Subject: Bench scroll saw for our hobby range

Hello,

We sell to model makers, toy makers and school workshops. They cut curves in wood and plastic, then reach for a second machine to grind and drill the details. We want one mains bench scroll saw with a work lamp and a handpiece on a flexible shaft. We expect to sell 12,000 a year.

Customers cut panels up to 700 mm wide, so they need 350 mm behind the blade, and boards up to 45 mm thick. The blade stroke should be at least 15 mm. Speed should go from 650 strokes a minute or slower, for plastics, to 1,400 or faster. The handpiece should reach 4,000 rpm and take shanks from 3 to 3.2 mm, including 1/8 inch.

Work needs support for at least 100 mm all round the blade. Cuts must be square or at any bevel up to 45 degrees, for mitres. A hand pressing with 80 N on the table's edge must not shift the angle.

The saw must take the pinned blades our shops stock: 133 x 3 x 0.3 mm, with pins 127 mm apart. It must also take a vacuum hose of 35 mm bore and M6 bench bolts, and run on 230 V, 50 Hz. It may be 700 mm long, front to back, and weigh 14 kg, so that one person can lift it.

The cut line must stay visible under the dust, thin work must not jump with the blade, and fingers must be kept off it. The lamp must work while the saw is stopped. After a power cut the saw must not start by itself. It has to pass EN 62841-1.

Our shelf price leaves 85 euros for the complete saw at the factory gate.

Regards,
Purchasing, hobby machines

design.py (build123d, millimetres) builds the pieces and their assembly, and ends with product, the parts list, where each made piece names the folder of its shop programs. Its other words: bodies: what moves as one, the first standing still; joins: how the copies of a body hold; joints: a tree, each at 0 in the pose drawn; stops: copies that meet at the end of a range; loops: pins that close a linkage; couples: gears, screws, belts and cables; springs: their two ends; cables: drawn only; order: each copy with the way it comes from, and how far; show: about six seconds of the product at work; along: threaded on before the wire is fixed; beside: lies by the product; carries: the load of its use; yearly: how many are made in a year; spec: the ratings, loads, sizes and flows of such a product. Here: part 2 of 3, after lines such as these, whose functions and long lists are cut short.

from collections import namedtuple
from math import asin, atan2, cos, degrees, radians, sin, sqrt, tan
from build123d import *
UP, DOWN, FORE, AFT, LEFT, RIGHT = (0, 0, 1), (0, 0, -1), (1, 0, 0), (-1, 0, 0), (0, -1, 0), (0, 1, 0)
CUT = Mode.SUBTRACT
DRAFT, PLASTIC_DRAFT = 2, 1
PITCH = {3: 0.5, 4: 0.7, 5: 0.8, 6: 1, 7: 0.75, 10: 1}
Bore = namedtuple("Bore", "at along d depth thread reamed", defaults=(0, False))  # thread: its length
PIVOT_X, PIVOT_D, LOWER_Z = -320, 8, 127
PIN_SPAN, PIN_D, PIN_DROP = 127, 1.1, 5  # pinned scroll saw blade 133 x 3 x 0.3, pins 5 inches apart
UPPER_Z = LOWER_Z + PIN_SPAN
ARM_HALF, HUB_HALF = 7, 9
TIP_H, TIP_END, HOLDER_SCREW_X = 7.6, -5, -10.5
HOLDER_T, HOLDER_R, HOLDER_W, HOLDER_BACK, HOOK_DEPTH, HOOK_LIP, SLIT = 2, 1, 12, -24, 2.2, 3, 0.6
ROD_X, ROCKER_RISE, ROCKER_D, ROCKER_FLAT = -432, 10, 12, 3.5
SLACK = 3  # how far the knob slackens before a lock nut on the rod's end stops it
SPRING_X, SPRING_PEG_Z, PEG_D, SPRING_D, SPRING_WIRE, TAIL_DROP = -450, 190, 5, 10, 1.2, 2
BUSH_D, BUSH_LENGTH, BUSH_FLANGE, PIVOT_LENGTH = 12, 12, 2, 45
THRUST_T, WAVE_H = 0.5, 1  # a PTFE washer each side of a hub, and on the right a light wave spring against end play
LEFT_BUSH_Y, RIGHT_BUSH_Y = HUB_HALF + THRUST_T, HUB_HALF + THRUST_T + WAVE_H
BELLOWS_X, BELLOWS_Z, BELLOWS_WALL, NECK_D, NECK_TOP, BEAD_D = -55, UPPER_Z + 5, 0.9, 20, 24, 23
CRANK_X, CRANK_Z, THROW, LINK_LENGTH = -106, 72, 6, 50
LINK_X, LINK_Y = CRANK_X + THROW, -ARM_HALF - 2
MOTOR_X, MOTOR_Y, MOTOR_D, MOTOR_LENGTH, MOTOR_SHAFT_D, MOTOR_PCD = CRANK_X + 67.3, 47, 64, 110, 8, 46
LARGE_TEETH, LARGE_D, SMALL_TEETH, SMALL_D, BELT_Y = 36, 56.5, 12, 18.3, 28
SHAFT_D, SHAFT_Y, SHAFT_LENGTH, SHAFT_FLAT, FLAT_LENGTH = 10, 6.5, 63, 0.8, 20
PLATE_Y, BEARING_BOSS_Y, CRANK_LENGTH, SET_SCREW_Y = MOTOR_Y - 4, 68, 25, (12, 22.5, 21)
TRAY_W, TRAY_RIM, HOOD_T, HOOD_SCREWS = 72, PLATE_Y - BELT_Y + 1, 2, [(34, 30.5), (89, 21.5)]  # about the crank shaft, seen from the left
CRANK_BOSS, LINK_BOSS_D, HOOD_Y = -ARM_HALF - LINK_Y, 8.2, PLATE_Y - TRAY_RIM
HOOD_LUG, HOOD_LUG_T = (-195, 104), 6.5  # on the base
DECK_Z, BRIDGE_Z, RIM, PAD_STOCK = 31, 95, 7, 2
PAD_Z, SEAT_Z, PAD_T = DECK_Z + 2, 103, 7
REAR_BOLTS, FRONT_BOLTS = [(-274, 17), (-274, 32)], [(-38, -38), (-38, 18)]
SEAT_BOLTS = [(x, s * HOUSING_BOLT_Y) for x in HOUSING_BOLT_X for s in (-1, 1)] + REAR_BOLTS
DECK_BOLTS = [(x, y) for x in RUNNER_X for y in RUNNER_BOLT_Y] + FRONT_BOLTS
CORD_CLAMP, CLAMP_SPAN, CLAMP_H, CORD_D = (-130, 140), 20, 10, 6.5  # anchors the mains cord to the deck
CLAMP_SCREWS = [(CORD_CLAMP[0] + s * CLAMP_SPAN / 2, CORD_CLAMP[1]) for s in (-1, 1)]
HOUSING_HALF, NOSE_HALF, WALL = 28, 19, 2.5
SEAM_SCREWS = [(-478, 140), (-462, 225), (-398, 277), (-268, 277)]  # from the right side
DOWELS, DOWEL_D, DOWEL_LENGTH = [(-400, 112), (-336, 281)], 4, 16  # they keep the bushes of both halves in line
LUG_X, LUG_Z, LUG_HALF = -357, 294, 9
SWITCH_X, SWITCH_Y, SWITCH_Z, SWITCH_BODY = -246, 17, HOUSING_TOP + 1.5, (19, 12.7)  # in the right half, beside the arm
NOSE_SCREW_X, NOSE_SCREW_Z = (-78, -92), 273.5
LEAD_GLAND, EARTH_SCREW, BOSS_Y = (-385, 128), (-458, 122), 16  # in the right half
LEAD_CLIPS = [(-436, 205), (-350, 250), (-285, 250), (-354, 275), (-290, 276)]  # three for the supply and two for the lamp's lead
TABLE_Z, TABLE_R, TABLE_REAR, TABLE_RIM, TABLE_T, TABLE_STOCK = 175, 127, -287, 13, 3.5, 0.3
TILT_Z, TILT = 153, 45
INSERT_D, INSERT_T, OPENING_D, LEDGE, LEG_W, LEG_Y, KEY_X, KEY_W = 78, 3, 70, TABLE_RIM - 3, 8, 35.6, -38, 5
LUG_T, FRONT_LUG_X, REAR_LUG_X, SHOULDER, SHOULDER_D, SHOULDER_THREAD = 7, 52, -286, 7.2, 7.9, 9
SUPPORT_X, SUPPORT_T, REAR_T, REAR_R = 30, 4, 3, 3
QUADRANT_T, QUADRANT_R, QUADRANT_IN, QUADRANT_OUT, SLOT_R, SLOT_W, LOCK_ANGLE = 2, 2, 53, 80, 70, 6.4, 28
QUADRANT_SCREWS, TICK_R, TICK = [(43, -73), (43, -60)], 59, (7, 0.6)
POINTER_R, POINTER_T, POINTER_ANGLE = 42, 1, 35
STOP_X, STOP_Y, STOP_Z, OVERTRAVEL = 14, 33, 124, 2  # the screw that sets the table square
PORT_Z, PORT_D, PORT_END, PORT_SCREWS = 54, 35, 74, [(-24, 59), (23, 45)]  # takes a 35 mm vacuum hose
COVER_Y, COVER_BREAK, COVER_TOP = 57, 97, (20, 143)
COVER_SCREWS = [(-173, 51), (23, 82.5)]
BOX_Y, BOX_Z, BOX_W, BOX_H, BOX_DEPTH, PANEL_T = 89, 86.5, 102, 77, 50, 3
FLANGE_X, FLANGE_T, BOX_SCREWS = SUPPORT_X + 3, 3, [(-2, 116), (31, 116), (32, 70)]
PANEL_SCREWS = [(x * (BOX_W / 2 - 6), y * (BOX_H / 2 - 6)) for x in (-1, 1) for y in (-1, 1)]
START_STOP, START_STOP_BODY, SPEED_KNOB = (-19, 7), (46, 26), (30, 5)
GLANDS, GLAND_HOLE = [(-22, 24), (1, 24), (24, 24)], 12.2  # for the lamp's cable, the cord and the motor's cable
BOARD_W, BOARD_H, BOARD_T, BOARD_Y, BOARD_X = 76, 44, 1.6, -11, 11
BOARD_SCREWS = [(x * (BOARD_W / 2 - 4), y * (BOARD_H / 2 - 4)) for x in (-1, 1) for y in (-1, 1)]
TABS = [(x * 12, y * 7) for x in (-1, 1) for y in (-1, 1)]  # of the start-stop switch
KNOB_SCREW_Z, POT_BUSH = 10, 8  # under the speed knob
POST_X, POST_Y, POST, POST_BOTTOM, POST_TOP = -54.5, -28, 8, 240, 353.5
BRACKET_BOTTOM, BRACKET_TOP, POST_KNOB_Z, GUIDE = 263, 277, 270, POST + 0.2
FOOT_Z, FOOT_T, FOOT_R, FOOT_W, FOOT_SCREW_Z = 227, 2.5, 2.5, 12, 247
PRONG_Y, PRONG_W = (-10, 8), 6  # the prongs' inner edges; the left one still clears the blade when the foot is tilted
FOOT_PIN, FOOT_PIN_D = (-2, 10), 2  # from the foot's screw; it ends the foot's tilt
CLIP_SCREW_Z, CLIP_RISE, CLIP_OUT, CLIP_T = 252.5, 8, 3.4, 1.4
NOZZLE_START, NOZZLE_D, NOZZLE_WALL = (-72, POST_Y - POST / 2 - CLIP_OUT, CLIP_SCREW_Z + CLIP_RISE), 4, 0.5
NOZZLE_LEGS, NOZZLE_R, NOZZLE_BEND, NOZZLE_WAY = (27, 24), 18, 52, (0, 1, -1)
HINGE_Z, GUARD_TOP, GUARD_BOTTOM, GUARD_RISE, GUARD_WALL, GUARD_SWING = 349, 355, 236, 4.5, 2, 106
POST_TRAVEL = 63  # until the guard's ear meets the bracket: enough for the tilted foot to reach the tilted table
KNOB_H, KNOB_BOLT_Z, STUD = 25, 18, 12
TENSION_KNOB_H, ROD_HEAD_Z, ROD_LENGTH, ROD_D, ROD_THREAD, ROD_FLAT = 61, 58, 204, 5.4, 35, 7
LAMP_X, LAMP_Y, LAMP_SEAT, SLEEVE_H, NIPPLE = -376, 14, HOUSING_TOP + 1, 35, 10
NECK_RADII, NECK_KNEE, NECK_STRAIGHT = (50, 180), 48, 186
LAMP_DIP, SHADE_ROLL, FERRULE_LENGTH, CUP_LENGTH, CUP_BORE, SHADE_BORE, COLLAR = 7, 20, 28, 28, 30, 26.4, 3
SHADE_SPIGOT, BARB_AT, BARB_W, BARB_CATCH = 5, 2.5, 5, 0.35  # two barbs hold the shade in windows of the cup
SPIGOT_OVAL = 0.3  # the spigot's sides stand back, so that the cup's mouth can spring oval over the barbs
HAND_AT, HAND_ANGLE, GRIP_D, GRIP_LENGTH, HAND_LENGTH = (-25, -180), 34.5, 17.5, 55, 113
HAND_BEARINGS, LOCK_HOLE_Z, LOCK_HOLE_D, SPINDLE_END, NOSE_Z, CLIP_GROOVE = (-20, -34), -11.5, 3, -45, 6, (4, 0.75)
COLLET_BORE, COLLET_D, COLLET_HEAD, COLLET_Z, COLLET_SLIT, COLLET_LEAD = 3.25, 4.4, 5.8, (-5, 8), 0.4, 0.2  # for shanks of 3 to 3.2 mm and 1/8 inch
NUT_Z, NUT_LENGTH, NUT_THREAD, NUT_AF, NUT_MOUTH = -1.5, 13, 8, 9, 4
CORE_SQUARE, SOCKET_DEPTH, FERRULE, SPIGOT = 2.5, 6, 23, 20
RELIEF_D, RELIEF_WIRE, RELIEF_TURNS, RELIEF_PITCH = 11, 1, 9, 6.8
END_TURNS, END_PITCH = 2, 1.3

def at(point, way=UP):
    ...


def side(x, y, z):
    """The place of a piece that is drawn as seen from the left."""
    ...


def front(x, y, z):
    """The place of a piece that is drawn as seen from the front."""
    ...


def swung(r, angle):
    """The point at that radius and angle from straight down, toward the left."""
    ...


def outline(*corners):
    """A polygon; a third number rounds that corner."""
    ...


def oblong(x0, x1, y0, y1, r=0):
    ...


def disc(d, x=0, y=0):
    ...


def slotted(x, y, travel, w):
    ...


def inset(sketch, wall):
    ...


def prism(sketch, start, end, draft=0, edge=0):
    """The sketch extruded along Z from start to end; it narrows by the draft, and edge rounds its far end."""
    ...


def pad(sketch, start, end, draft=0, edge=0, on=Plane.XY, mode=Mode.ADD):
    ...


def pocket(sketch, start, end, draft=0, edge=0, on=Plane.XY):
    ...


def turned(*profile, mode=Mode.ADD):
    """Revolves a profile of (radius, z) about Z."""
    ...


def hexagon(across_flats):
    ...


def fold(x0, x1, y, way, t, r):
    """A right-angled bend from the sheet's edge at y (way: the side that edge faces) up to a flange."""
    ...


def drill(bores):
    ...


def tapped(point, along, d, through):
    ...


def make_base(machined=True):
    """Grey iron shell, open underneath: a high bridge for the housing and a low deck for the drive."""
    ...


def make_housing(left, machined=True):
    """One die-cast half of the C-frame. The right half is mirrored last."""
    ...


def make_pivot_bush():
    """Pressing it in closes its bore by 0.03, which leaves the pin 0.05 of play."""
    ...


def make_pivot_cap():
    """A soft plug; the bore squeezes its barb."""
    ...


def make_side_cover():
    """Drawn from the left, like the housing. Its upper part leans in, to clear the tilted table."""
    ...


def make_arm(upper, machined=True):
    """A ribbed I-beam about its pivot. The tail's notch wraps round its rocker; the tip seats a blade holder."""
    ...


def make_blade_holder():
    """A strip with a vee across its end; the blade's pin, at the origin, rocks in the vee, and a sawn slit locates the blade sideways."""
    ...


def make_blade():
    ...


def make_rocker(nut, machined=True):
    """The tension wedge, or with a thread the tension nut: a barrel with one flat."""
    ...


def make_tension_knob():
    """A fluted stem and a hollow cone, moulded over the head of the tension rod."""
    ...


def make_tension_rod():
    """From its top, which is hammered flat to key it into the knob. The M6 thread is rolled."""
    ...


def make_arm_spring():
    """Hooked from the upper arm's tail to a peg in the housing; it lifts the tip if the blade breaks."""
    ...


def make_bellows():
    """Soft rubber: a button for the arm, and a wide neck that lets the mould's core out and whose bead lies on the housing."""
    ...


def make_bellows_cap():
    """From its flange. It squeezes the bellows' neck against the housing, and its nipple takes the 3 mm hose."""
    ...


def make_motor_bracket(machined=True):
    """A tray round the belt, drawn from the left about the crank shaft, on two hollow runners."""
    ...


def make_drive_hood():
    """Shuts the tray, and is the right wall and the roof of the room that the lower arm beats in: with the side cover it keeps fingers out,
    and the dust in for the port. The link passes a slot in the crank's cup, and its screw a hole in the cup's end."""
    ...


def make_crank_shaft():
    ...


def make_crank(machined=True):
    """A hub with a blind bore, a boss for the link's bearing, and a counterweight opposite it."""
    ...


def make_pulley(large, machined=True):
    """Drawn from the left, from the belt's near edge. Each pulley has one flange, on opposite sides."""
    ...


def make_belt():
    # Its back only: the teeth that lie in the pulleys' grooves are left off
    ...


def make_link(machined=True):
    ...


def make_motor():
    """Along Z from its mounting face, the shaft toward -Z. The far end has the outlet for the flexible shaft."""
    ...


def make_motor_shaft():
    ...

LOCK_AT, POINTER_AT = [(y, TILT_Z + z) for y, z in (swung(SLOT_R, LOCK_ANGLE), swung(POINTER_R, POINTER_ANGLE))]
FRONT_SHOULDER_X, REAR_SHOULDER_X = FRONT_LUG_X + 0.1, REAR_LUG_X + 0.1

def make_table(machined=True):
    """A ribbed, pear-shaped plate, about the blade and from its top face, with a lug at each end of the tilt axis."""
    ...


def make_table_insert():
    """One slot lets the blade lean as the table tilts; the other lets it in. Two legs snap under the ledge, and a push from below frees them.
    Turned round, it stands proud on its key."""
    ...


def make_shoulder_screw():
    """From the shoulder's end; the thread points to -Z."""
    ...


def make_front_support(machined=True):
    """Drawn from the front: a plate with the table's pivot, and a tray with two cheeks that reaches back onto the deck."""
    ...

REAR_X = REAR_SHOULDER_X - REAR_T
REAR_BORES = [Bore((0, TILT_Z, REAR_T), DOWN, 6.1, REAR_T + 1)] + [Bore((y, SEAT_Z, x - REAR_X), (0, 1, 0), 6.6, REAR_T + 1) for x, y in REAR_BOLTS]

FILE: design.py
def make_rear_support(machined=True):
    # A steel angle that reaches over the lower arm to the tilt axis
    knee, y0, y1 = SEAT_Z + REAR_T + REAR_R, 10, 40
    with BuildPart() as p:
        pad(outline((y0, knee), (y1, knee), (y1, 132, 10), (10, TILT_Z + 7.5, 6), (-7.5, TILT_Z + 7.5, 7), (-7.5, TILT_Z - 7.5, 7), (y0, TILT_Z - 7.5, 2)), 0, REAR_T)
        fold(y0, y1, knee, -1, REAR_T, REAR_R)
        pad(outline((y0, REAR_T + REAR_R), (y1, REAR_T + REAR_R), (y1, 23, 3), (y0, 23, 3)), -SEAT_Z, -SEAT_Z - REAR_T, on=Plane.XZ)
        if machined:
            drill(REAR_BORES)
    return p.part


TICK_ANGLES = range(POINTER_ANGLE, POINTER_ANGLE + TILT + 1, 5)

def make_quadrant():
    """Drawn from the front about the tilt axis. The far end of its slot stops the table at full tilt."""
    t, r, top = QUADRANT_T, QUADRANT_R, TABLE_Z - TABLE_RIM - TILT_Z
    knee, play = top - t - r, 0.16
    with BuildSketch() as band:
        Circle(QUADRANT_OUT)
        Circle(QUADRANT_IN, mode=CUT)
        add(outline((0, 0), (-120, 0), swung(120, LOCK_ANGLE - 8)), mode=Mode.INTERSECT)
        fillet(band.vertices().sort_by(Axis.Y)[:2], 3)
        add(oblong(-QUADRANT_OUT, -QUADRANT_IN, 0, knee))
        with BuildLine(mode=Mode.PRIVATE) as slot:
            CenterArc((0, 0), SLOT_R, 270 - LOCK_ANGLE - TILT + play, TILT + OVERTRAVEL)
        SlotArc(slot.wire(), SLOT_W, mode=CUT)
    with BuildPart() as p:
        pad(band.sketch, 0, t)
        fold(-QUADRANT_OUT, -QUADRANT_IN, knee, 1, t, r)
        pad(outline((-QUADRANT_OUT, t + r), (-QUADRANT_IN, t + r), (-QUADRANT_IN, 19, 3), (-QUADRANT_OUT, 19, 3)), -top, t - top, on=Plane.XZ)
        for x, y in QUADRANT_SCREWS:
            pocket(disc(4.5, y, x - SUPPORT_X), -top, t - top, on=Plane.XZ)
        for a in TICK_ANGLES:
            with Locations(Location((*swung(TICK_R, a), t), 90 - a)):
                Box(*TICK, 0.4, mode=CUT)
    return p.part


def make_pointer():
    with BuildPart() as p:
        pad(outline((-4.5, -4.5, 4), (4, -4.5, 2), (QUADRANT_IN - POINTER_R, 0, 0.6), (4, 4.5, 2), (-4.5, 4.5, 4)), 0, POINTER_T)
        pocket(disc(4.3), 0, POINTER_T)
    return p.part


def make_clamp_knob():
    """Six lobes, cored from behind, moulded over a hexagon bolt. From the end of its stem."""
    with BuildPart() as p:
        pad(disc(30), KNOB_H - 12, KNOB_H, PLASTIC_DRAFT, 2)
        with PolarLocations(18.5, 6, 30):
            pocket(disc(12), KNOB_H, KNOB_H - 12, PLASTIC_DRAFT)
        pocket(disc(21), KNOB_H - 12, KNOB_H - 3, PLASTIC_DRAFT, 1)
        turned((0, 0), (5.8, 0), (7.8, KNOB_H - 3), (0, KNOB_H - 3))
        add(Pos(Z=KNOB_BOLT_Z) * make_bolt(6, KNOB_BOLT_Z + STUD), mode=CUT)
    return p.part


def port_bore():
    return prism(disc(PORT_D - 4), 0, PORT_END - SUPPORT_X, 0.7)


def make_dust_port():
    with BuildPart() as p:
        pad(outline((-48, -19, 3), (28, -19, 3), (28, 2, 3), (12, 13), (-48, 13, 3)), 0, WALL, 3)
        pad(disc(PORT_D + 0.5), 0, PORT_END - SUPPORT_X, 0.7)
        add(port_bore(), mode=CUT)
        with Locations([(y, z - PORT_Z) for y, z in PORT_SCREWS]):
            pocket(disc(4.5), 0, WALL)
    return p.part


# ---------------------------------------------------------------- controls

def box_plan():
    return oblong(-BOX_W / 2, BOX_W / 2, -BOX_H / 2, BOX_H / 2, 4)


def make_control_box():
    """Open to the front. Its flange is screwed to the front support, and stands off to let the quadrant pass."""
    flange = outline((-10, 123, 4), (40, 123), (40, 64), (26, 64, 3), (22, 75), (-10, 75, 4))
    screws = [(y - BOX_Y, z - BOX_Z) for y, z in BOX_SCREWS]
    w, h, post = BOX_W / 2 - 2.2, BOX_H / 2 - 2.2, 7.3
    half = [(w, post - h, 1.5), (w, h - post, 1.5), (w - post, h - post, 3), (w - post, h, 1.5), (post - w, h, 1.5), (post - w, h - post, 3)]
    with BuildPart() as p:
        pad(box_plan(), FLANGE_X, 0, PLASTIC_DRAFT, 2)
        pad(box_plan(), FLANGE_X, BOX_DEPTH, PLASTIC_DRAFT)
        pad(Pos(-BOX_Y, -BOX_Z) * flange, FLANGE_X, FLANGE_X + FLANGE_T, 3)
        pocket(outline(*half, *[(-x, -y, r) for x, y, r in half]), BOX_DEPTH, WALL, PLASTIC_DRAFT, 0.6)
        with Locations(screws):
            pad(disc(8), FLANGE_X, SUPPORT_X, 3)
            pocket(disc(4.6), FLANGE_X, SUPPORT_X, PLASTIC_DRAFT)
            pocket(disc(4.6), FLANGE_X, FLANGE_X + FLANGE_T)
        with Locations(PANEL_SCREWS):
            pocket(disc(2.3), BOX_DEPTH, BOX_DEPTH - 11, 0.5)
            pocket(disc(5.6), 0, BOX_DEPTH - 13, 0.7)
        with Locations([(x, y + BOARD_Y) for x, y in BOARD_SCREWS]):
            pad(disc(6), WALL, BOARD_X, PLASTIC_DRAFT)
            pocket(disc(2.3), BOARD_X, WALL, 0.5)
        with Locations(GLANDS):
            pocket(disc(GLAND_HOLE), 0, WALL)
    return p.part


def make_panel():
    with BuildPart() as p:
        pad(inset(box_plan(), 0.3), 0, PANEL_T, 3, 0.8)
        with Locations(PANEL_SCREWS):
            pocket(disc(3.2), 0, PANEL_T)
        with Locations(START_STOP):
            Box(START_STOP_BODY[0] + 0.1, START_STOP_BODY[1] + 0.1, 10, mode=CUT)
        with Locations((*SPEED_KNOB, PANEL_T)):
            Cylinder(POT_BUSH / 2 + 0.1, 10, mode=CUT)
            with PolarLocations(12, 7, -45, 315):
                Box(3, 1, 0.8, mode=CUT)
    return p.part


def flatted(d):
    """The 6 mm potentiometer spindle, 4.5 across its flat."""
    return disc(d) & oblong(-d, d, 1.5 - d / 2, d)


SPEED_KNOB_BORE = Bore((0, -9, KNOB_SCREW_Z), (0, 1, 0), 3, 9.5, 8.5)


def make_speed_knob(machined=True):
    with BuildPart() as p:
        pad(disc(18), 0, 17, DRAFT, 1.5)
        pocket(disc(14.4), 0, 14.8, DRAFT, 0.6)
        pad(disc(9.4), 15, 4.5, PLASTIC_DRAFT)
        pad(oblong(-3, 3, -7.4, -2), 15, KNOB_SCREW_Z - 3, PLASTIC_DRAFT)
        pocket(flatted(6.3), 4.5, 14.8, 0.6)
        with PolarLocations(9.4, 12, 15):
            pocket(disc(2.4), 18, 3, 1.5)
        pocket(oblong(-0.5, 0.5, 2, 6.5), 17, 16.6)
        if machined:
            drill([SPEED_KNOB_BORE])
    return p.part


def make_speed_board():
    with BuildPart() as p:
        pad(oblong(-BOARD_W / 2, BOARD_W / 2, -BOARD_H / 2, BOARD_H / 2), 0, BOARD_T)
        with Locations(BOARD_SCREWS):
            pocket(disc(3.2), 0, BOARD_T)
    return p.part


def make_potentiometer():
    """From the back of the panel."""
    with BuildPart() as p:
        pad(disc(24), 0, -11)
        pad(oblong(-9, 9, -18, -8), -2, -4)
        pad(disc(POT_BUSH), 0, 6.5)
        pocket(disc(6.1), -6, 6.5)
    return p.part


def make_potentiometer_spindle():
    with BuildPart() as p:
        pad(disc(6), -6, 7.5)
        pad(flatted(6), 7.5, 18)
    return p.part


def button_plan(way, gap=0):
    return oblong(way * 11.5 - 9.5 - gap, way * 11.5 + 9.5 + gap, -9 - gap, 9 + gap, 1.5)


def make_start_stop_switch():
    """From the face of the panel; two barbs catch behind it."""
    w, h = START_STOP_BODY
    with BuildPart() as p:
        pad(oblong(-27, 27, -15.5, 15.5, 3), 0, 9, 4, 1)
        pad(oblong(-w / 2, w / 2, -h / 2, h / 2), 0, -22)
        pad(outline((-h / 2 - 0.5, -PANEL_T), (h / 2 + 0.5, -PANEL_T), (h / 2, -9), (-h / 2, -9)), -5, 5, on=Plane.YZ)
        with Locations(TABS):
            pad(oblong(-3.15, 3.15, -0.4, 0.4), -22, -28)
        for way in (-1, 1):
            pocket(button_plan(way, 0.1), 9, -3)
    return p.part


def make_button(way, height):
    with BuildPart() as p:
        pad(button_plan(way), 0, height, 0, 1)
    return p.part


# ---------------------------------------------------------------- post, foot and guard

POST_BRACKET_BORE = Bore((0, POST_KNOB_Z, 41), DOWN, 6, 12, 10.5)


def square(w):
    return oblong(-w / 2, w / 2, -w / 2, w / 2)


def make_post_bracket(machined=True):
    """Drawn from the left about the post: a flange on the nose, a square guide and a boss for the knob."""
    rear = NOSE_SCREW_X[1] - POST_X - 6
    with BuildPart() as p:
        pad(outline((rear, 267, 3), (0, 267), (0, BRACKET_TOP - 1), (-10, BRACKET_TOP - 1), (-16, 280, 3), (rear, 280, 3)), NOSE_HALF, NOSE_HALF + 4, 3)
        pad(oblong(-8, 8, BRACKET_BOTTOM, BRACKET_TOP, 1), NOSE_HALF, 36, 1, 0.6)
        pad(disc(12, 0, POST_KNOB_Z), 36, POST_BRACKET_BORE.at[2], 3)
        for x in NOSE_SCREW_X:
            pocket(disc(4.8, x - POST_X, NOSE_SCREW_Z), NOSE_HALF + 4, NOSE_HALF, DRAFT)
        if machined:
            pocket(Pos(0, -POST_Y) * square(GUIDE), -BRACKET_TOP, -BRACKET_BOTTOM, on=Plane.XZ)
            drill([POST_BRACKET_BORE])
    return p.part


POST_BORES = [tapped((POST / 2, 0, FOOT_SCREW_Z - POST_BOTTOM), AFT, 4, POST), tapped((0, -POST / 2, CLIP_SCREW_Z - POST_BOTTOM), RIGHT, 4, POST),
              Bore((0, -POST / 2, HINGE_Z - POST_BOTTOM), RIGHT, 4.1, POST + 1),
              Bore((POST / 2, FOOT_PIN[0], FOOT_SCREW_Z + FOOT_PIN[1] - POST_BOTTOM), AFT, FOOT_PIN_D, POST + 1)]


def make_post():
    with BuildPart() as p:
        pad(square(POST), 0, POST_TOP - POST_BOTTOM)
        drill(POST_BORES)
    return p.part


FOOT_X = POST_X + POST / 2


def make_foot():
    """Drawn from the front: a tab that swivels on its screw, with a notch round the stop pin, and a fork wide enough to lean with the table.
    Left level, it holds bevel work by its right prong with the guard down; tilted, it bears flat, and beyond 10 degrees the guard is swung up."""
    t, r, y0, y1, blade = FOOT_T, FOOT_R, POST_Y - FOOT_W / 2, POST_Y + FOOT_W / 2, -FOOT_X
    knee, tip, (a, b) = FOOT_Z + t + r, blade + 24, PRONG_Y
    fork = outline((y0, t + r), (y1, t + r), (y1, 14, 6), (b + PRONG_W, blade - 18, 8), (b + PRONG_W, tip, 2.5), (b, tip, 2.5), (b, blade - 6, 4),
                   (a, blade - 6, 4), (a, tip, 2.5), (a - PRONG_W, tip, 2.5), (a - PRONG_W, blade - 10, 6), (y0, 20, 10))
    left, right, low, high = FOOT_PIN[0] - FOOT_PIN_D / 2, FOOT_PIN[0] + FOOT_PIN_D / 2, FOOT_PIN[1] - 1.5, FOOT_PIN[1] + 1.2
    far_end = [tuple(Vector(right, z).rotate(Axis.Z, -TILT))[:2] for z in (high, low)]
    head = [(FOOT_W / 2, -2), (8.4, 2), (8.4, 7.4), *far_end, (left, low), (left, high), (-7, high), (-FOOT_W / 2, -2)]
    with BuildPart() as p:
        pad(outline((y0, knee), (y1, knee), *[(POST_Y + y, FOOT_SCREW_Z + z) for y, z in head]), 0, t)
        fold(y0, y1, knee, -1, t, r)
        pad(fork, -FOOT_Z, -FOOT_Z - t, on=Plane.XZ)
        pocket(disc(4.5, POST_Y, FOOT_SCREW_Z), 0, t)
    return p.part

def nozzle_path():
    with BuildLine() as path:
        first = Line((0, 0), (NOZZLE_LEGS[0], 0))
        bend = JernArc(first @ 1, first % 1, NOZZLE_R, NOZZLE_BEND)
        PolarLine(bend @ 1, NOZZLE_LEGS[1], NOZZLE_BEND)
    return path.wire()


def make_nozzle():
    with BuildPart() as p:
        with BuildSketch(Plane.YZ):
            Circle(NOZZLE_D / 2)
            Circle(NOZZLE_D / 2 - NOZZLE_WALL, mode=CUT)
        sweep(path=nozzle_path())
    return p.part


def make_p_clip():
    """About its screw, from the face that it lies on."""
    with BuildPart() as p:
        pad(oblong(-4, 4, -4, CLIP_RISE), 0, CLIP_T)
        pad(disc(NOZZLE_D + CLIP_T, CLIP_RISE, CLIP_OUT), -4, 4, on=Plane.YZ)
        pocket(disc(NOZZLE_D, CLIP_RISE, CLIP_OUT), -4, 4, on=Plane.YZ)
        pocket(disc(4.3), 0, 2)
    return p.part


EAR_Y, EAR_T = POST_Y + POST / 2, 4


def guard_hood(wall=0):
    with BuildPart() as p:
        for z, reach, half in ((GUARD_BOTTOM, 37, 25.6), (GUARD_TOP - wall, 30, 23.5)):
            with BuildSketch(Plane.XY.offset(z)):
                add(outline((-70, wall - half), (reach - wall, wall - half, 4 - wall), (reach - wall, half - wall, 4 - wall), (-70, half - wall)))
        loft(ruled=True)
    return p.part


def make_guard():
    """A clear hood, open behind and below. Its lower edge rises to the right, over the high side of a tilted table.
    Two blocks on its ear meet the post at the ends of its swing."""
    ear_bottom, ear_top, ear_rear = BRACKET_TOP + POST_TRAVEL, HINGE_Z + 9.5, POST_X - 7
    shape = outline((-42, GUARD_TOP + 1), (45, GUARD_TOP + 1), (45, GUARD_BOTTOM), (-12, GUARD_BOTTOM), (-17, 274, 7), (-37, 278, 7))
    with BuildPart() as ear:
        pad(outline((ear_rear, ear_top), (ear_rear, ear_bottom, 7), (-38, ear_bottom), (-38, GUARD_TOP), (FOOT_X, GUARD_TOP), (POST_X, ear_top)),
            -EAR_Y, -EAR_Y - EAR_T - 1, on=Plane.XZ)
        split(bisect_by=Plane((0, EAR_Y + EAR_T, HINGE_Z), z_dir=(0, -1, tan(radians(0.6)))))
        pad(oblong(FOOT_X, -38, ear_bottom, ear_bottom + 3.6), -EAR_Y, POST - EAR_Y, 0.6, on=Plane.XZ)
        pad(oblong(ear_rear, POST_X, ear_top - 3.3, ear_top), -EAR_Y, POST - EAR_Y, 0.6, on=Plane.XZ)
        pocket(disc(4.2, POST_X, HINGE_Z), -EAR_Y, -EAR_Y - EAR_T - 1, on=Plane.XZ)
    with BuildPart() as p:
        add(guard_hood())
        add(guard_hood(GUARD_WALL), mode=CUT)
        pad(shape, -30, 30, on=Plane.XZ, mode=Mode.INTERSECT)
        pocket(outline((-8, GUARD_BOTTOM), (30, GUARD_BOTTOM), (30, GUARD_BOTTOM + GUARD_RISE)), -20, 45, on=Plane.YZ)
        pocket(oblong(23, 28, -30, -20), GUARD_BOTTOM, GUARD_BOTTOM + 30, PLASTIC_DRAFT)
        pocket(oblong(30, 40, -3, 3), GUARD_BOTTOM, GUARD_BOTTOM + 30, PLASTIC_DRAFT)
        add(ear.part)
    return p.part


# ---------------------------------------------------------------- lamp

def neck_path():
    with BuildLine() as path:
        knee = JernArc((LAMP_X, LAMP_SEAT + SLEEVE_H), (0, 1), NECK_RADII[0], -NECK_KNEE)
        bow = JernArc(knee @ 1, knee % 1, NECK_RADII[1], NECK_KNEE - 90 - LAMP_DIP)
        PolarLine(bow @ 1, NECK_STRAIGHT, -LAMP_DIP)
    return side(0, LAMP_Y, 0) * path.wire()


LAMP_WAY = neck_path() % 1
CUP_AT = neck_path() @ 1 + LAMP_WAY * FERRULE_LENGTH


def make_gooseneck_foot():
    with BuildPart() as p:
        turned((3, -NIPPLE), (5, -NIPPLE), (5, 0), (10.5, 0), (10.5, SLEEVE_H, 1), (7.1, SLEEVE_H), (7.1, 5), (3, 5))
    return p.part


def make_gooseneck():
    """A ribbed, stay-put tube from the foot to a ferrule with an M10 x 1 nipple."""
    path, ribs = neck_path(), 110
    planes = [Plane(path @ (k / (2 * ribs)), x_dir=RIGHT, z_dir=path % (k / (2 * ribs))) for k in range(2 * ribs + 1)]
    start, end = planes[0].offset(5 - SLEEVE_H), planes[-1]
    rings = [(7, start), *((8.7 if k % 2 else 7, plane) for k, plane in enumerate(planes))]
    rings += [(r, end.offset(z)) for r, z in ((9.3, 0.5), (11.5, FERRULE_LENGTH), (5, FERRULE_LENGTH), (5, FERRULE_LENGTH + 8), (3, FERRULE_LENGTH + 8))]
    rings += [(3, plane) for plane in (*planes[::-10], start)]
    circles = [Edge.make_circle(r, plane) for r, plane in rings]
    with BuildPart() as p:
        add(Solid(Shell([Face.make_surface_from_curves(a, b) for a, b in zip(circles, circles[1:] + circles[:1])])), clean=False)
    return p.part


def cup_window():
    return prism(oblong(-BARB_W / 2 - 0.3, BARB_W / 2 + 0.3, 14, 60), CUP_LENGTH - SHADE_SPIGOT - 0.2, CUP_LENGTH - BARB_AT + 0.1)


def make_lamp_cup():
    with BuildPart() as p:
        turned((5.1, 0), (16.5, 0, 4), (17.2, CUP_LENGTH), (CUP_BORE / 2, CUP_LENGTH), (CUP_BORE / 2, CUP_LENGTH - 6), (14.3, WALL, 1.8), (5.1, WALL))
        with PolarLocations(0, 2):
            add(cup_window(), mode=CUT)
    return p.part


def half_egg(wall=0):
    with BuildPart() as p:
        with BuildSketch():
            with Locations((28, 0)):
                Ellipse(38 - wall, 24 - wall)
            add(oblong(1, 70, 0, 30), mode=Mode.INTERSECT)
        revolve(axis=Axis.X, revolution_arc=180)
    return p.part


def make_lamp_shade():
    """Half an egg on a collar, along X, silvered inside as a reflector; its spigot snaps into the cup."""
    r, end = CUP_BORE / 2 - 0.1, -SHADE_SPIGOT
    with BuildPart() as room:
        add(half_egg(2))
        pad(oblong(0, 10, -20, 20), 0, -20)
        split(bisect_by=Plane((COLLAR, 0, 0), z_dir=(1, 0, -tan(radians(PLASTIC_DRAFT)))))
    with BuildPart() as barbs:
        with Locations(at((0, 0, 0), FORE)):
            turned((r - 1, end), (r - 0.2, end), (CUP_BORE / 2 + BARB_CATCH, -BARB_AT), (r - 1, -BARB_AT))
        pad(oblong(end, 0, -BARB_W / 2, BARB_W / 2), -20, 20, mode=Mode.INTERSECT)
    with BuildPart() as p:
        add(half_egg())
        with BuildSketch(Plane.YZ):
            Ellipse(r - SPIGOT_OVAL, r)
        extrude(amount=end)
        add(barbs.part)
        with Locations(at((0, 0, 0), FORE)):
            pad(disc(34.4), 0, COLLAR + 0.5)
            pocket(disc(SHADE_BORE), end, COLLAR + 0.5, PLASTIC_DRAFT)
        add(room.part, mode=CUT)
    return p.part


def make_lamp_holder():
    with BuildPart() as p:
        turned((5, 0), (12, 0, 2), (12, 27), (7, 27), (7, 11), (3, 11), (3, 7), (5, 7))
    return p.part


def make_bulb():
    with BuildPart() as p:
        turned((0, 0), (7, 0), (7, 21), (11, 28, 6), (11, 52, 10.5), (0, 52))
    return p.part


# ---------------------------------------------------------------- flexible shaft and handpiece

HAND_BORES = [Bore((0, 0, -HAND_LENGTH), UP, 10, SPIGOT + 4, SPIGOT + 2), Bore((0, GRIP_D / 2, LOCK_HOLE_Z), (0, -1, 0), LOCK_HOLE_D, 5)]


def hand_bore(front_half, beyond=1):
    """(radius, z) of the two cores, which meet behind the grip."""
    if front_half:
        return [(0, beyond), (5.9, beyond), (5.9, 0), (5.7, HAND_BEARINGS[0] + 7), (5.47, HAND_BEARINGS[0] + 6), (5.47, HAND_BEARINGS[1]), (4.9, HAND_BEARINGS[1]),
                (4.7, 3 - GRIP_LENGTH), (0, 3 - GRIP_LENGTH)]
    return [(0, 3 - GRIP_LENGTH), (3.7, 3 - GRIP_LENGTH), (4.4, -HAND_LENGTH), (4.4, -HAND_LENGTH - beyond), (0, -HAND_LENGTH - beyond)]


def make_handpiece_body(machined=True):
    r, end = GRIP_D / 2, -HAND_LENGTH
    with BuildPart() as p:
        turned((0, 0), (r, 0, 1), (r, -GRIP_LENGTH, 2), (6.5, -GRIP_LENGTH), (6.5, end + 9), (7.3, end + 9), (7.3, end, 0.5), (0, end))
        with Locations([(0, s * (r + 7), z) for s in (-1, 1) for z in (-31, -39, -47)]):
            Cylinder(8, 20, rotation=(0, 90, 0), mode=CUT)
        for half in (True, False):
            turned(*hand_bore(half), mode=CUT)
        if machined:
            drill(HAND_BORES)
    return p.part


SPINDLE_SHOULDER, SPINDLE_BORE, SPINDLE_MOUTH = HAND_BEARINGS[0] + 5, COLLET_D + 0.1, 5.6
CONE = tan(radians(30))
COLLET_SEAT = NOSE_Z - (SPINDLE_MOUTH - COLLET_D) / 2 / CONE
COLLET_NECK = COLLET_SEAT + (COLLET_HEAD - COLLET_D) / 2 / CONE
POINT = tan(radians(31))  # the slope of a drill's point


def make_spindle():
    """An M7 x 0.75 nose with a taper for the collet, a cross hole for a 2.5 mm key to hold it by, a groove for its clip, and a square socket for the core."""
    with BuildPart() as p:
        turned((0, SPINDLE_END), (2.2, SPINDLE_END), (2.5, SPINDLE_END + 0.3), (2.5, SPINDLE_SHOULDER), (3.5, SPINDLE_SHOULDER), (3.5, NOSE_Z - 0.4),
               (3.1, NOSE_Z), (SPINDLE_MOUTH / 2, NOSE_Z), (0, NOSE_Z - SPINDLE_MOUTH / 2 / CONE))
        drill([Bore((0, 0, NOSE_Z), DOWN, SPINDLE_BORE, 12), Bore((0, 0, SPINDLE_END), UP, CORE_SQUARE + 0.1, SOCKET_DEPTH + 3)])
        pocket(square(CORE_SQUARE + 0.1), SPINDLE_END, SPINDLE_END + SOCKET_DEPTH)
        pocket(disc(LOCK_HOLE_D, 0, LOCK_HOLE_Z), -4, 4, on=Plane.XZ)
        pocket(disc(6) - disc(CLIP_GROOVE[0]), HAND_BEARINGS[1], HAND_BEARINGS[1] - CLIP_GROOVE[1])
    return p.part


def make_collet():
    back, face = COLLET_Z
    top = face + (COLLET_HEAD - NUT_MOUTH) / 2 * POINT
    with BuildPart() as p:
        turned((COLLET_BORE / 2, back), (COLLET_D / 2, back), (COLLET_D / 2, COLLET_SEAT), (COLLET_HEAD / 2, COLLET_NECK), (COLLET_HEAD / 2, face),
               (NUT_MOUTH / 2, top), (COLLET_BORE / 2 + COLLET_LEAD, top), (COLLET_BORE / 2, top - COLLET_LEAD))
        with PolarLocations(0, 2, 0, 180):
            pocket(oblong(-4, 4, -COLLET_SLIT / 2, COLLET_SLIT / 2), 0, 10)
    return p.part


NUT_DEPTH = COLLET_Z[1] - NUT_Z - (7 - PITCH[7] - COLLET_HEAD) / 2 * POINT


def make_collet_nut():
    """Its conical floor presses the collet into the spindle's taper."""
    with BuildPart() as p:
        pad(hexagon(NUT_AF), 0, NUT_LENGTH)
        turned((0, 0), (5.5, 0), (5.5, NUT_LENGTH - 2), (3.5, NUT_LENGTH), (0, NUT_LENGTH), mode=Mode.INTERSECT)
        drill([Bore((0, 0, 0), UP, 7, NUT_DEPTH, NUT_THREAD), Bore((0, 0, 0), UP, NUT_MOUTH, NUT_LENGTH)])
    return p.part


def make_ferrule():
    """The sheath's end: an M10 x 1 spigot toward +Z, and a seat for the relief spring behind."""
    with BuildPart() as p:
        turned((1.6, SPIGOT), (5, SPIGOT), (5, 0), (6.2, 0), (6.2, -FERRULE, 1), (4.54, -FERRULE), (4.54, -FERRULE - 14), (3.25, -FERRULE - 14), (3.25, -FERRULE), (1.6, -FERRULE))
        pocket(disc(5.2), -4.2, 0.2)
    return p.part


def make_relief_spring():
    """From the ferrule's shoulder backward. It is wound smaller than it sits, so its first two turns grip the ferrule; its last two lie close."""
    r = (RELIEF_D - RELIEF_WIRE) / 2
    with BuildPart() as p:
        with BuildLine() as coil:
            steps = [(k / 12, min(k / 12, RELIEF_TURNS)) for k in range(12 * (RELIEF_TURNS + END_TURNS) + 1)]
            Spline([Vector(r, 0, RELIEF_WIRE / 2 + wide * RELIEF_PITCH + (turn - wide) * END_PITCH).rotate(Axis.Z, 360 * turn) for turn, wide in steps])
        with BuildSketch(Plane(coil.wire() @ 0, z_dir=coil.wire() % 0)):
            Circle(RELIEF_WIRE / 2)
        sweep(path=coil.wire(), is_frenet=True)
    return p.part


def make_core_end(reach):
    with BuildPart() as p:
        pad(disc(3.1), -FERRULE, reach - SOCKET_DEPTH - 1)
        pad(disc(5), -4, 0)
        pad(square(CORE_SQUARE), reach - SOCKET_DEPTH - 1, reach)
    return p.part


# ---------------------------------------------------------------- standard parts

def make_pan_screw(d, length):
    """ISO 7045, or a tapping screw."""
    head, h = {2.9: (5.5, 2.4), 3: (5.6, 2.4), 4: (8, 3.1), 5: (9.5, 3.7)}[d]
    tip = (0.1 * d, 0.8 * d) if d % 1 else (0.38 * d, 0.12 * d)
    with BuildPart() as p:
        turned((0, -length), (tip[0], -length), (d / 2, tip[1] - length), (d / 2, 0), (head / 2, 0), (head / 2, h, h / 2), (0, h))
        with PolarLocations(0, 2, 0, 180):
            pocket(oblong(-d / 2, d / 2, -d / 10, d / 10), h, h / 2)
    return p.part


def make_cap_screw(d, length):
    with BuildPart() as p:
        pad(disc(1.5 * d + 1), 0, d, 0, d / 10)
        pad(disc(d), 0, -length)
        pocket(hexagon(d - 1), d, d / 2)
    return p.part


def make_bolt(d, length):
    across_flats, h = {4: (7, 2.8), 6: (10, 4)}[d]
    with BuildPart() as p:
        pad(hexagon(across_flats), 0, h)
        pad(disc(d), 0, -length)
    return p.part


def make_set_screw(d=4):
    with BuildPart() as p:
        turned((0, 0), (d / 2, 0), (d / 2, -5.5), (d / 2 - 0.5, -6), (0, -6))
        pocket(hexagon(d / 2), 0, -2.3)
    return p.part


def make_nut(d, across_flats, h):
    with BuildPart() as p:
        pad(hexagon(across_flats), 0, h)
        pocket(disc(d), 0, h)
    return p.part


def make_ring(bore, d, h, flange=0):
    """A washer, a spacer, a pin or a ring of a ball bearing."""
    with BuildPart() as p:
        pad(disc(d), 0, h)
        if flange:
            pad(disc(flange), 0, 1.5)
        if bore:
            pocket(disc(bore), 0, h)
    return p.part


def make_lamp_switch():
    """From the face of its panel; a barb at each end catches under it."""
    w, h = SWITCH_BODY
    with BuildPart() as p:
        pad(oblong(-10.5, 10.5, -7.5, 7.5), 0, 2)
        pad(oblong(-w / 2, w / 2, -h / 2, h / 2), 0, -13)
        pad(outline((-w / 2 - 0.6, -2.6), (w / 2 + 0.6, -2.6), (w / 2, -7), (-w / 2, -7)), -2, 2, on=Plane.XZ)
        with GridLocations(7, 7, 2, 2):
            pad(oblong(-0.4, 0.4, -2.4, 2.4), -13, -19)
        pad(outline((-8.3, 2), (8.3, 2), (8.3, 5), (-8.3, 3)), -5, 5, on=Plane.XZ)
    return p.part


def make_switch_boot():
    """It grips the lamp switch, covers its tabs and their receptacles, and takes both sheaths in at its floor."""
    w, h = SWITCH_BODY
    with BuildPart() as p:
        pad(oblong(-w / 2 - 0.8, w / 2 + 0.8, -h / 2 - 0.8, h / 2 + 0.8, 1), -7.5, -30)
        pocket(inset(oblong(-w / 2, w / 2, -h / 2, h / 2), 0.1), -7.5, -29)
        with GridLocations(7, 0, 2, 1):
            pocket(disc(4), -29, -30)
    return p.part


def make_flag_terminal():
    """It pinches a tab of the start-stop switch; its wire leaves sideways."""
    with BuildPart() as p:
        pad(oblong(-4.5, 11, -2.3, 2.3, 1), -22.5, -33)
        pocket(oblong(-3.15, 3.15, -0.37, 0.37), -22.5, -29)
    return p.part


def make_cord_clamp():
    # Its two halves, which the screws draw together on the sheath, are drawn as one
    with BuildPart() as p:
        pad(slotted(0, 0, CLAMP_SPAN, 12), 0, CLAMP_H)
        pocket(disc(CORD_D - 0.5, 0, CLAMP_H / 2), -6, 6, on=Plane.XZ)
        with GridLocations(CLAMP_SPAN, 0, 2, 1):
            pocket(disc(4.5), 0, CLAMP_H)
    return p.part


def make_gland():
    with BuildPart() as p:
        turned((3.25, -8), (6, -8), (6, 5.5), (8.4, 5.5), (8.4, 22, 4), (3.25, 22))
        add(make_nut(12, 15, 3.5))
    return p.part


def make_e_clip():
    with BuildPart() as p:
        pad(disc(9) - disc(CLIP_GROOVE[0]) - oblong(0, 5, -1.7, 1.7), 0, 0.7)
    return p.part


def make_retaining_ring():
    """Its teeth bend back as it is pushed in, and bite into the bore."""
    with BuildPart() as p:
        pad(disc(9.4) - disc(8) - oblong(-5, 0, -0.4, 0.4), 0, 0.3)
        with PolarLocations(0, 6, 30):
            pad(oblong(4.3, 5.7, -0.8, 0.8), 0, 0.3)
    return p.part


def make_end_cap():
    with BuildPart() as p:
        turned((14.5, -8), (16.3, -8), (16.3, 7.5, 2), (0, 7.5), (0, 6), (14.5, 6))
    return p.part


def make_ring_terminal():
    with BuildPart() as p:
        pad(disc(8) + oblong(0, 7, -1.5, 1.5) - disc(4.3), 0, 0.8)
        pad(disc(3.6, 0, 1.8), 6, 14, on=Plane.YZ)
    return p.part


def make_plug():
    with BuildPart() as p:
        turned((0, 0), (5, 0), (7, 16), (18.5, 26), (18.5, 48), (0, 48))
        with GridLocations(19, 0, 2, 1):
            pad(disc(4.8), 48, 67, 0, 2)
    return p.part


# ---------------------------------------------------------------- places

BOX = front(0, BOX_Y, BOX_Z)
PANEL = BOX * Pos(Z=BOX_DEPTH)
PANEL_FACE = PANEL * Pos(Z=PANEL_T)
BOARD = BOX * Pos(0, BOARD_Y, BOARD_X)
MOTOR = Location(Plane((MOTOR_X, MOTOR_Y, CRANK_Z), x_dir=AFT, z_dir=RIGHT))
OUTLET = MOTOR * Pos(Z=MOTOR_LENGTH + 10) * Rot(Y=180)
CUP = Location(Plane(CUP_AT, x_dir=RIGHT, z_dir=LAMP_WAY)) * Rot(Z=-SHADE_ROLL)
SHADE = Pos(CUP_AT + LAMP_WAY * CUP_LENGTH) * Rot(Y=LAMP_DIP) * Rot(X=-SHADE_ROLL)
HAND_WAY = Vector(-cos(radians(HAND_ANGLE)), -sin(radians(HAND_ANGLE)), 0)
HAND = Location(Plane((*HAND_AT, GRIP_D / 2), x_dir=DOWN, z_dir=HAND_WAY))
INLET = HAND * Pos(Z=-HAND_LENGTH)
NOZZLE = Location(Plane(NOZZLE_START, x_dir=FORE, z_dir=Vector(FORE).cross(Vector(NOZZLE_WAY))))
PLUG, SPLICE = at((-300, 250, 18.5), AFT), BOX * Pos(12, 30, 24)
LEAD_ENTRY = at((LEAD_GLAND[0], HOUSING_HALF, LEAD_GLAND[1]), RIGHT)
GLAND_FACES = [*(BOX * at(hole, DOWN) for hole in GLANDS), LEAD_ENTRY]
EARTH_LUG = side(EARTH_SCREW[0], BOSS_Y - 0.5, EARTH_SCREW[1])
CLIPS = [side(x, BOSS_Y, z) * Rot(Z=180 if n else -90) for n, (x, z) in enumerate(LEAD_CLIPS)]
LAMP_SWITCH, SWITCH = Pos(SWITCH_X, SWITCH_Y, SWITCH_Z), PANEL_FACE * Pos(*START_STOP)
PIVOTS, ROCKER_Z = (LOWER_Z, UPPER_Z), (LOWER_Z + ROCKER_RISE, UPPER_Z + ROCKER_RISE)
LOWER_PIN_Z, UPPER_PIN_Z = LOWER_Z - PIN_DROP, UPPER_Z - PIN_DROP
LINK_Z = (CRANK_Z, CRANK_Z + LINK_LENGTH)
TENSION_Z = ROCKER_Z[1] + ROCKER_FLAT
KNOBS = [at((SUPPORT_X + QUADRANT_T + 1.6, *LOCK_AT), FORE), side(POST_X, POST_Y - POST / 2 - STUD, POST_KNOB_Z)]
CRANK_BEARINGS = [at((CRANK_X, PLATE_Y - 1.5, CRANK_Z), RIGHT), at((CRANK_X, BEARING_BOSS_Y + 1.5, CRANK_Z), LEFT)]
SHOULDERS = [at((x, 0, TILT_Z), FORE) for x in (FRONT_SHOULDER_X, REAR_SHOULDER_X)]
HOLDER_ENDS = [(Location((0, 0, LOWER_PIN_Z), (180, 0, 0))), Location((0, 0, UPPER_PIN_Z))]

if __name__ == "__main__":
    bush, cap, holder, knob, shoulder = make_pivot_bush(), make_pivot_cap(), make_blade_holder(), make_clamp_knob(), make_shoulder_screw()
    base_bolt, short_screw, m4_washer, wave_washer = make_cap_screw(6, 16), make_pan_screw(4, 8), make_ring(4.3, 9, 0.8), make_ring(8.4, 16, 0.5)
    assembly = Compound(children=[
        Location() * make_base(),  # Base-1
        side(0, 0, 0) * make_housing(left=True),  # Left housing-1
        side(0, 0, 0) * make_housing(left=False),  # Right housing-1
        *[at((x, y, SEAT_Z - PAD_T), DOWN) * base_bolt for x, y in SEAT_BOLTS],  # Base bolt
        *[at((x, y, PAD_Z - PAD_T), DOWN) * base_bolt for x, y in DECK_BOLTS],  # Base bolt
        *[at((x, 3, z), RIGHT) * make_pan_screw(4, 12) for x, z in SEAM_SCREWS],  # Seam screw
        *[side(x, DOWEL_LENGTH / 2, z) * make_ring(0, DOWEL_D, DOWEL_LENGTH) for x, z in DOWELS],  # Dowel
        at((LUG_X, LUG_HALF, LUG_Z), RIGHT) * make_pan_screw(3, 16),  # Lug screw-1
        *[at((PIVOT_X, y, z), way) * bush for y, way in ((-LEFT_BUSH_Y, LEFT), (RIGHT_BUSH_Y, RIGHT)) for z in PIVOTS],  # Pivot bush
        *[at((PIVOT_X, s * HOUSING_HALF, z), (0, s, 0)) * cap for s in (-1, 1) for z in PIVOTS],  # Pivot cap
        side(0, 0, 0) * make_side_cover(),  # Side cover-1
        *[side(x, -COVER_Y, z) * make_pan_screw(5, 12) for x, z in COVER_SCREWS],  # Cover screw
        side(PIVOT_X, 0, LOWER_Z) * make_arm(upper=False),  # Lower arm-1
        side(PIVOT_X, 0, UPPER_Z) * make_arm(upper=True),  # Upper arm-1
        *[side(PIVOT_X, PIVOT_LENGTH / 2, z) * make_ring(0, PIVOT_D, PIVOT_LENGTH) for z in PIVOTS],  # Pivot pin
        *[at((PIVOT_X, s * HUB_HALF, z), (0, s, 0)) * make_ring(8.2, 16, THRUST_T) for s in (-1, 1) for z in PIVOTS],  # Arm washer
        *[side(PIVOT_X, RIGHT_BUSH_Y, z) * make_ring(8.4, 15, WAVE_H) for z in PIVOTS],  # Arm wave spring
        *[end * side(0, 0, 0) * holder for end in HOLDER_ENDS],  # Blade holder
        *[end * Pos(HOLDER_SCREW_X, 0, HOOK_DEPTH + TIP_H) * make_cap_screw(4, 16) for end in HOLDER_ENDS],  # Holder screw
        *[end * at((HOLDER_SCREW_X, 0, HOOK_DEPTH - HOLDER_T), DOWN) * make_nut(4, 7, 5) for end in HOLDER_ENDS],  # Holder nut
        side(0, 0, LOWER_PIN_Z) * make_blade(),  # Blade-1
        side(ROD_X, 0, ROCKER_Z[1]) * make_rocker(nut=False),  # Tension wedge-1
        side(ROD_X, 0, ROCKER_Z[0]) * Rot(Z=180) * make_rocker(nut=True),  # Tension nut-1
        Pos(ROD_X, 0, TENSION_Z) * make_tension_knob(),  # Tension knob-1
        Pos(ROD_X, 0, TENSION_Z + ROD_HEAD_Z) * make_tension_rod(),  # Tension rod-1
        at((ROD_X, 0, ROCKER_Z[0] - ROCKER_FLAT - SLACK), DOWN) * make_nut(6, 10, 7),  # Rod nut-1
        Pos(SPRING_X, 0, SPRING_PEG_Z + PEG_D / 2) * make_arm_spring(),  # Arm spring-1
        Pos(BELLOWS_X, 0, BELLOWS_Z) * make_bellows(),  # Bellows-1
        Pos(BELLOWS_X, 0, BELLOWS_Z + NECK_TOP) * make_bellows_cap(),  # Bellows cap-1
        side(CRANK_X, PLATE_Y, CRANK_Z) * make_motor_bracket(),  # Motor bracket-1
        MOTOR * make_motor(),  # Motor-1
        MOTOR * make_motor_shaft(),  # Motor shaft-1
        *[side(MOTOR_X, PLATE_Y, CRANK_Z + s * MOTOR_PCD / 2) * make_pan_screw(5, 12) for s in (-1, 1)],  # Motor screw
        *[place * make_ring(13.7, 22, 6, flange=25) for place in CRANK_BEARINGS],  # Crank bearing outer
        *[place * make_ring(SHAFT_D, 13.5, 6) for place in CRANK_BEARINGS],  # Crank bearing inner
        Pos(CRANK_X - MOTOR_X, SHAFT_Y - MOTOR_Y) * MOTOR * make_crank_shaft(),  # Crank shaft-1
        at((CRANK_X, BEARING_BOSS_Y, CRANK_Z), RIGHT) * make_end_cap(),  # Shaft cap-1
        side(CRANK_X, -ARM_HALF, CRANK_Z) * make_crank(),  # Crank-1
        side(CRANK_X, BELT_Y, CRANK_Z) * make_pulley(large=True),  # Large pulley-1
        side(MOTOR_X, BELT_Y, CRANK_Z) * make_pulley(large=False),  # Small pulley-1
        side(CRANK_X, BELT_Y, CRANK_Z) * make_belt(),  # Belt-1
        *[Pos(CRANK_X, y, CRANK_Z + SHAFT_D / 2 - SHAFT_FLAT + 6) * make_set_screw() for y in SET_SCREW_Y[:2]],  # Set screw
        Pos(MOTOR_X, SET_SCREW_Y[2], CRANK_Z + 3.5 + 6) * make_set_screw(),  # Set screw-3
        side(CRANK_X, PLATE_Y, CRANK_Z) * make_drive_hood(),  # Drive hood-1
        *[side(CRANK_X + x, HOOD_Y - HOOD_T, CRANK_Z + z) * short_screw for x, z in HOOD_SCREWS],  # Hood screw
        side(HOOD_LUG[0], HOOD_Y - HOOD_T, HOOD_LUG[1]) * short_screw,  # Hood screw-3
        side(LINK_X, LINK_Y - 2.5, CRANK_Z) * make_link(),  # Link-1
        *[side(LINK_X, LINK_Y, z) * make_ring(8.7, 16, 5) for z in LINK_Z],  # Link bearing outer
        *[side(LINK_X, LINK_Y, z) * make_ring(5, 8.5, 5) for z in LINK_Z],  # Link bearing inner
        *[side(LINK_X, LINK_Y - 5, z) * make_cap_screw(5, 16) for z in LINK_Z],  # Link screw
        front(SUPPORT_X, 0, 0) * make_front_support(),  # Front support-1
        front(REAR_X, 0, 0) * make_rear_support(),  # Rear support-1
        *[Pos(x, y, SEAT_Z + REAR_T) * make_nut(6, 10, 5.2) for x, y in REAR_BOLTS],  # Support nut
        Pos(STOP_X, STOP_Y, TABLE_Z - TABLE_RIM - 2.8) * make_bolt(4, 45),  # Stop screw-1
        Pos(Z=TABLE_Z) * make_table(),  # Table-1
        Pos(Z=TABLE_Z - INSERT_T) * make_table_insert(),  # Table insert-1
        *[place * shoulder for place in SHOULDERS],  # Shoulder screw
        at((REAR_X, 0, TILT_Z), AFT) * make_nut(6, 10, 5.2),  # Pivot nut-1
        *[place * Pos(Z=SHOULDER - 0.5) * wave_washer for place in SHOULDERS],  # Pivot washer
        front(SUPPORT_X, 0, TILT_Z) * make_quadrant(),  # Quadrant-1
        *[at((x, y, TABLE_Z - TABLE_RIM - QUADRANT_T), DOWN) * short_screw for x, y in QUADRANT_SCREWS],  # Quadrant screw
        front(SUPPORT_X, *POINTER_AT) * Rot(Z=-90 - POINTER_ANGLE) * make_pointer(),  # Pointer-1
        front(SUPPORT_X + POINTER_T, *POINTER_AT) * short_screw,  # Pointer screw-1
        front(SUPPORT_X + QUADRANT_T, *LOCK_AT) * make_ring(6.4, 12, 1.6),  # Clamp washer-1
        *[place * knob for place in KNOBS],  # Clamp knob
        *[place * Pos(Z=KNOB_BOLT_Z) * make_bolt(6, KNOB_BOLT_Z + STUD) for place in KNOBS],  # Knob bolt
        front(SUPPORT_X, 0, PORT_Z) * make_dust_port(),  # Dust port-1
        *[front(SUPPORT_X + WALL, y, z) * short_screw for y, z in PORT_SCREWS],  # Port screw
        BOX * make_control_box(),  # Control box-1
        *[front(FLANGE_X + FLANGE_T, y, z) * make_pan_screw(4, 12) for y, z in BOX_SCREWS],  # Box screw
        PANEL * make_panel(),  # Panel-1
        *[PANEL_FACE * Pos(x, y) * make_pan_screw(2.9, 13) for x, y in PANEL_SCREWS],  # Panel screw
        BOARD * make_speed_board(),  # Speed board-1
        *[BOARD * Pos(x, y, BOARD_T) * make_pan_screw(2.9, 9.5) for x, y in BOARD_SCREWS],  # Board screw
        SWITCH * make_start_stop_switch(),  # Start-stop switch-1
        SWITCH * make_button(-1, 13),  # Start button-1
        SWITCH * make_button(1, 17),  # Stop button-1
        *[SWITCH * Pos(x, y) * make_flag_terminal() for x, y in TABS],  # Flag terminal
        PANEL * Pos(*SPEED_KNOB) * make_potentiometer(),  # Potentiometer-1
        PANEL * Pos(*SPEED_KNOB) * make_potentiometer_spindle(),  # Potentiometer spindle-1
        PANEL_FACE * Pos(*SPEED_KNOB) * make_nut(POT_BUSH, 11, 2),  # Potentiometer nut-1
        PANEL_FACE * Pos(*SPEED_KNOB, 0.8) * make_speed_knob(),  # Speed knob-1
        PANEL_FACE * Pos(*SPEED_KNOB, 0.8) * at((0, -7.5, KNOB_SCREW_Z), LEFT) * make_set_screw(3),  # Knob screw-1
        *[place * make_gland() for place in GLAND_FACES],  # Cable gland
        *[place * at((0, 0, -WALL), DOWN) * make_nut(12, 18, 6) for place in GLAND_FACES],  # Gland nut
        SPLICE * make_ring(0, 6.5, 14),  # Earth splice-1
        EARTH_LUG * Pos(Z=-0.5) * make_ring(4.3, 8, 0.5),  # Earth washer-1
        EARTH_LUG * make_ring_terminal(),  # Earth terminal-1
        EARTH_LUG * Pos(Z=0.8) * short_screw,  # Earth screw-1
        *[place * make_p_clip() for place in CLIPS],  # Lead clip
        *[place * Pos(Z=CLIP_T) * short_screw for place in CLIPS],  # Lead clip screw
        Pos(*CORD_CLAMP, DECK_Z) * make_cord_clamp(),  # Cord clamp-1
        *[Pos(x, y, DECK_Z + CLAMP_H) * make_pan_screw(4, 16) for x, y in CLAMP_SCREWS],  # Cord clamp screw
        PLUG * make_plug(),  # Plug-1
        side(POST_X, 0, 0) * make_post_bracket(),  # Post bracket-1
        *[side(x, -NOSE_HALF - 4, NOSE_SCREW_Z) * make_pan_screw(4, 30) for x in NOSE_SCREW_X],  # Nose screw
        Pos(POST_X, POST_Y, POST_BOTTOM) * make_post(),  # Post-1
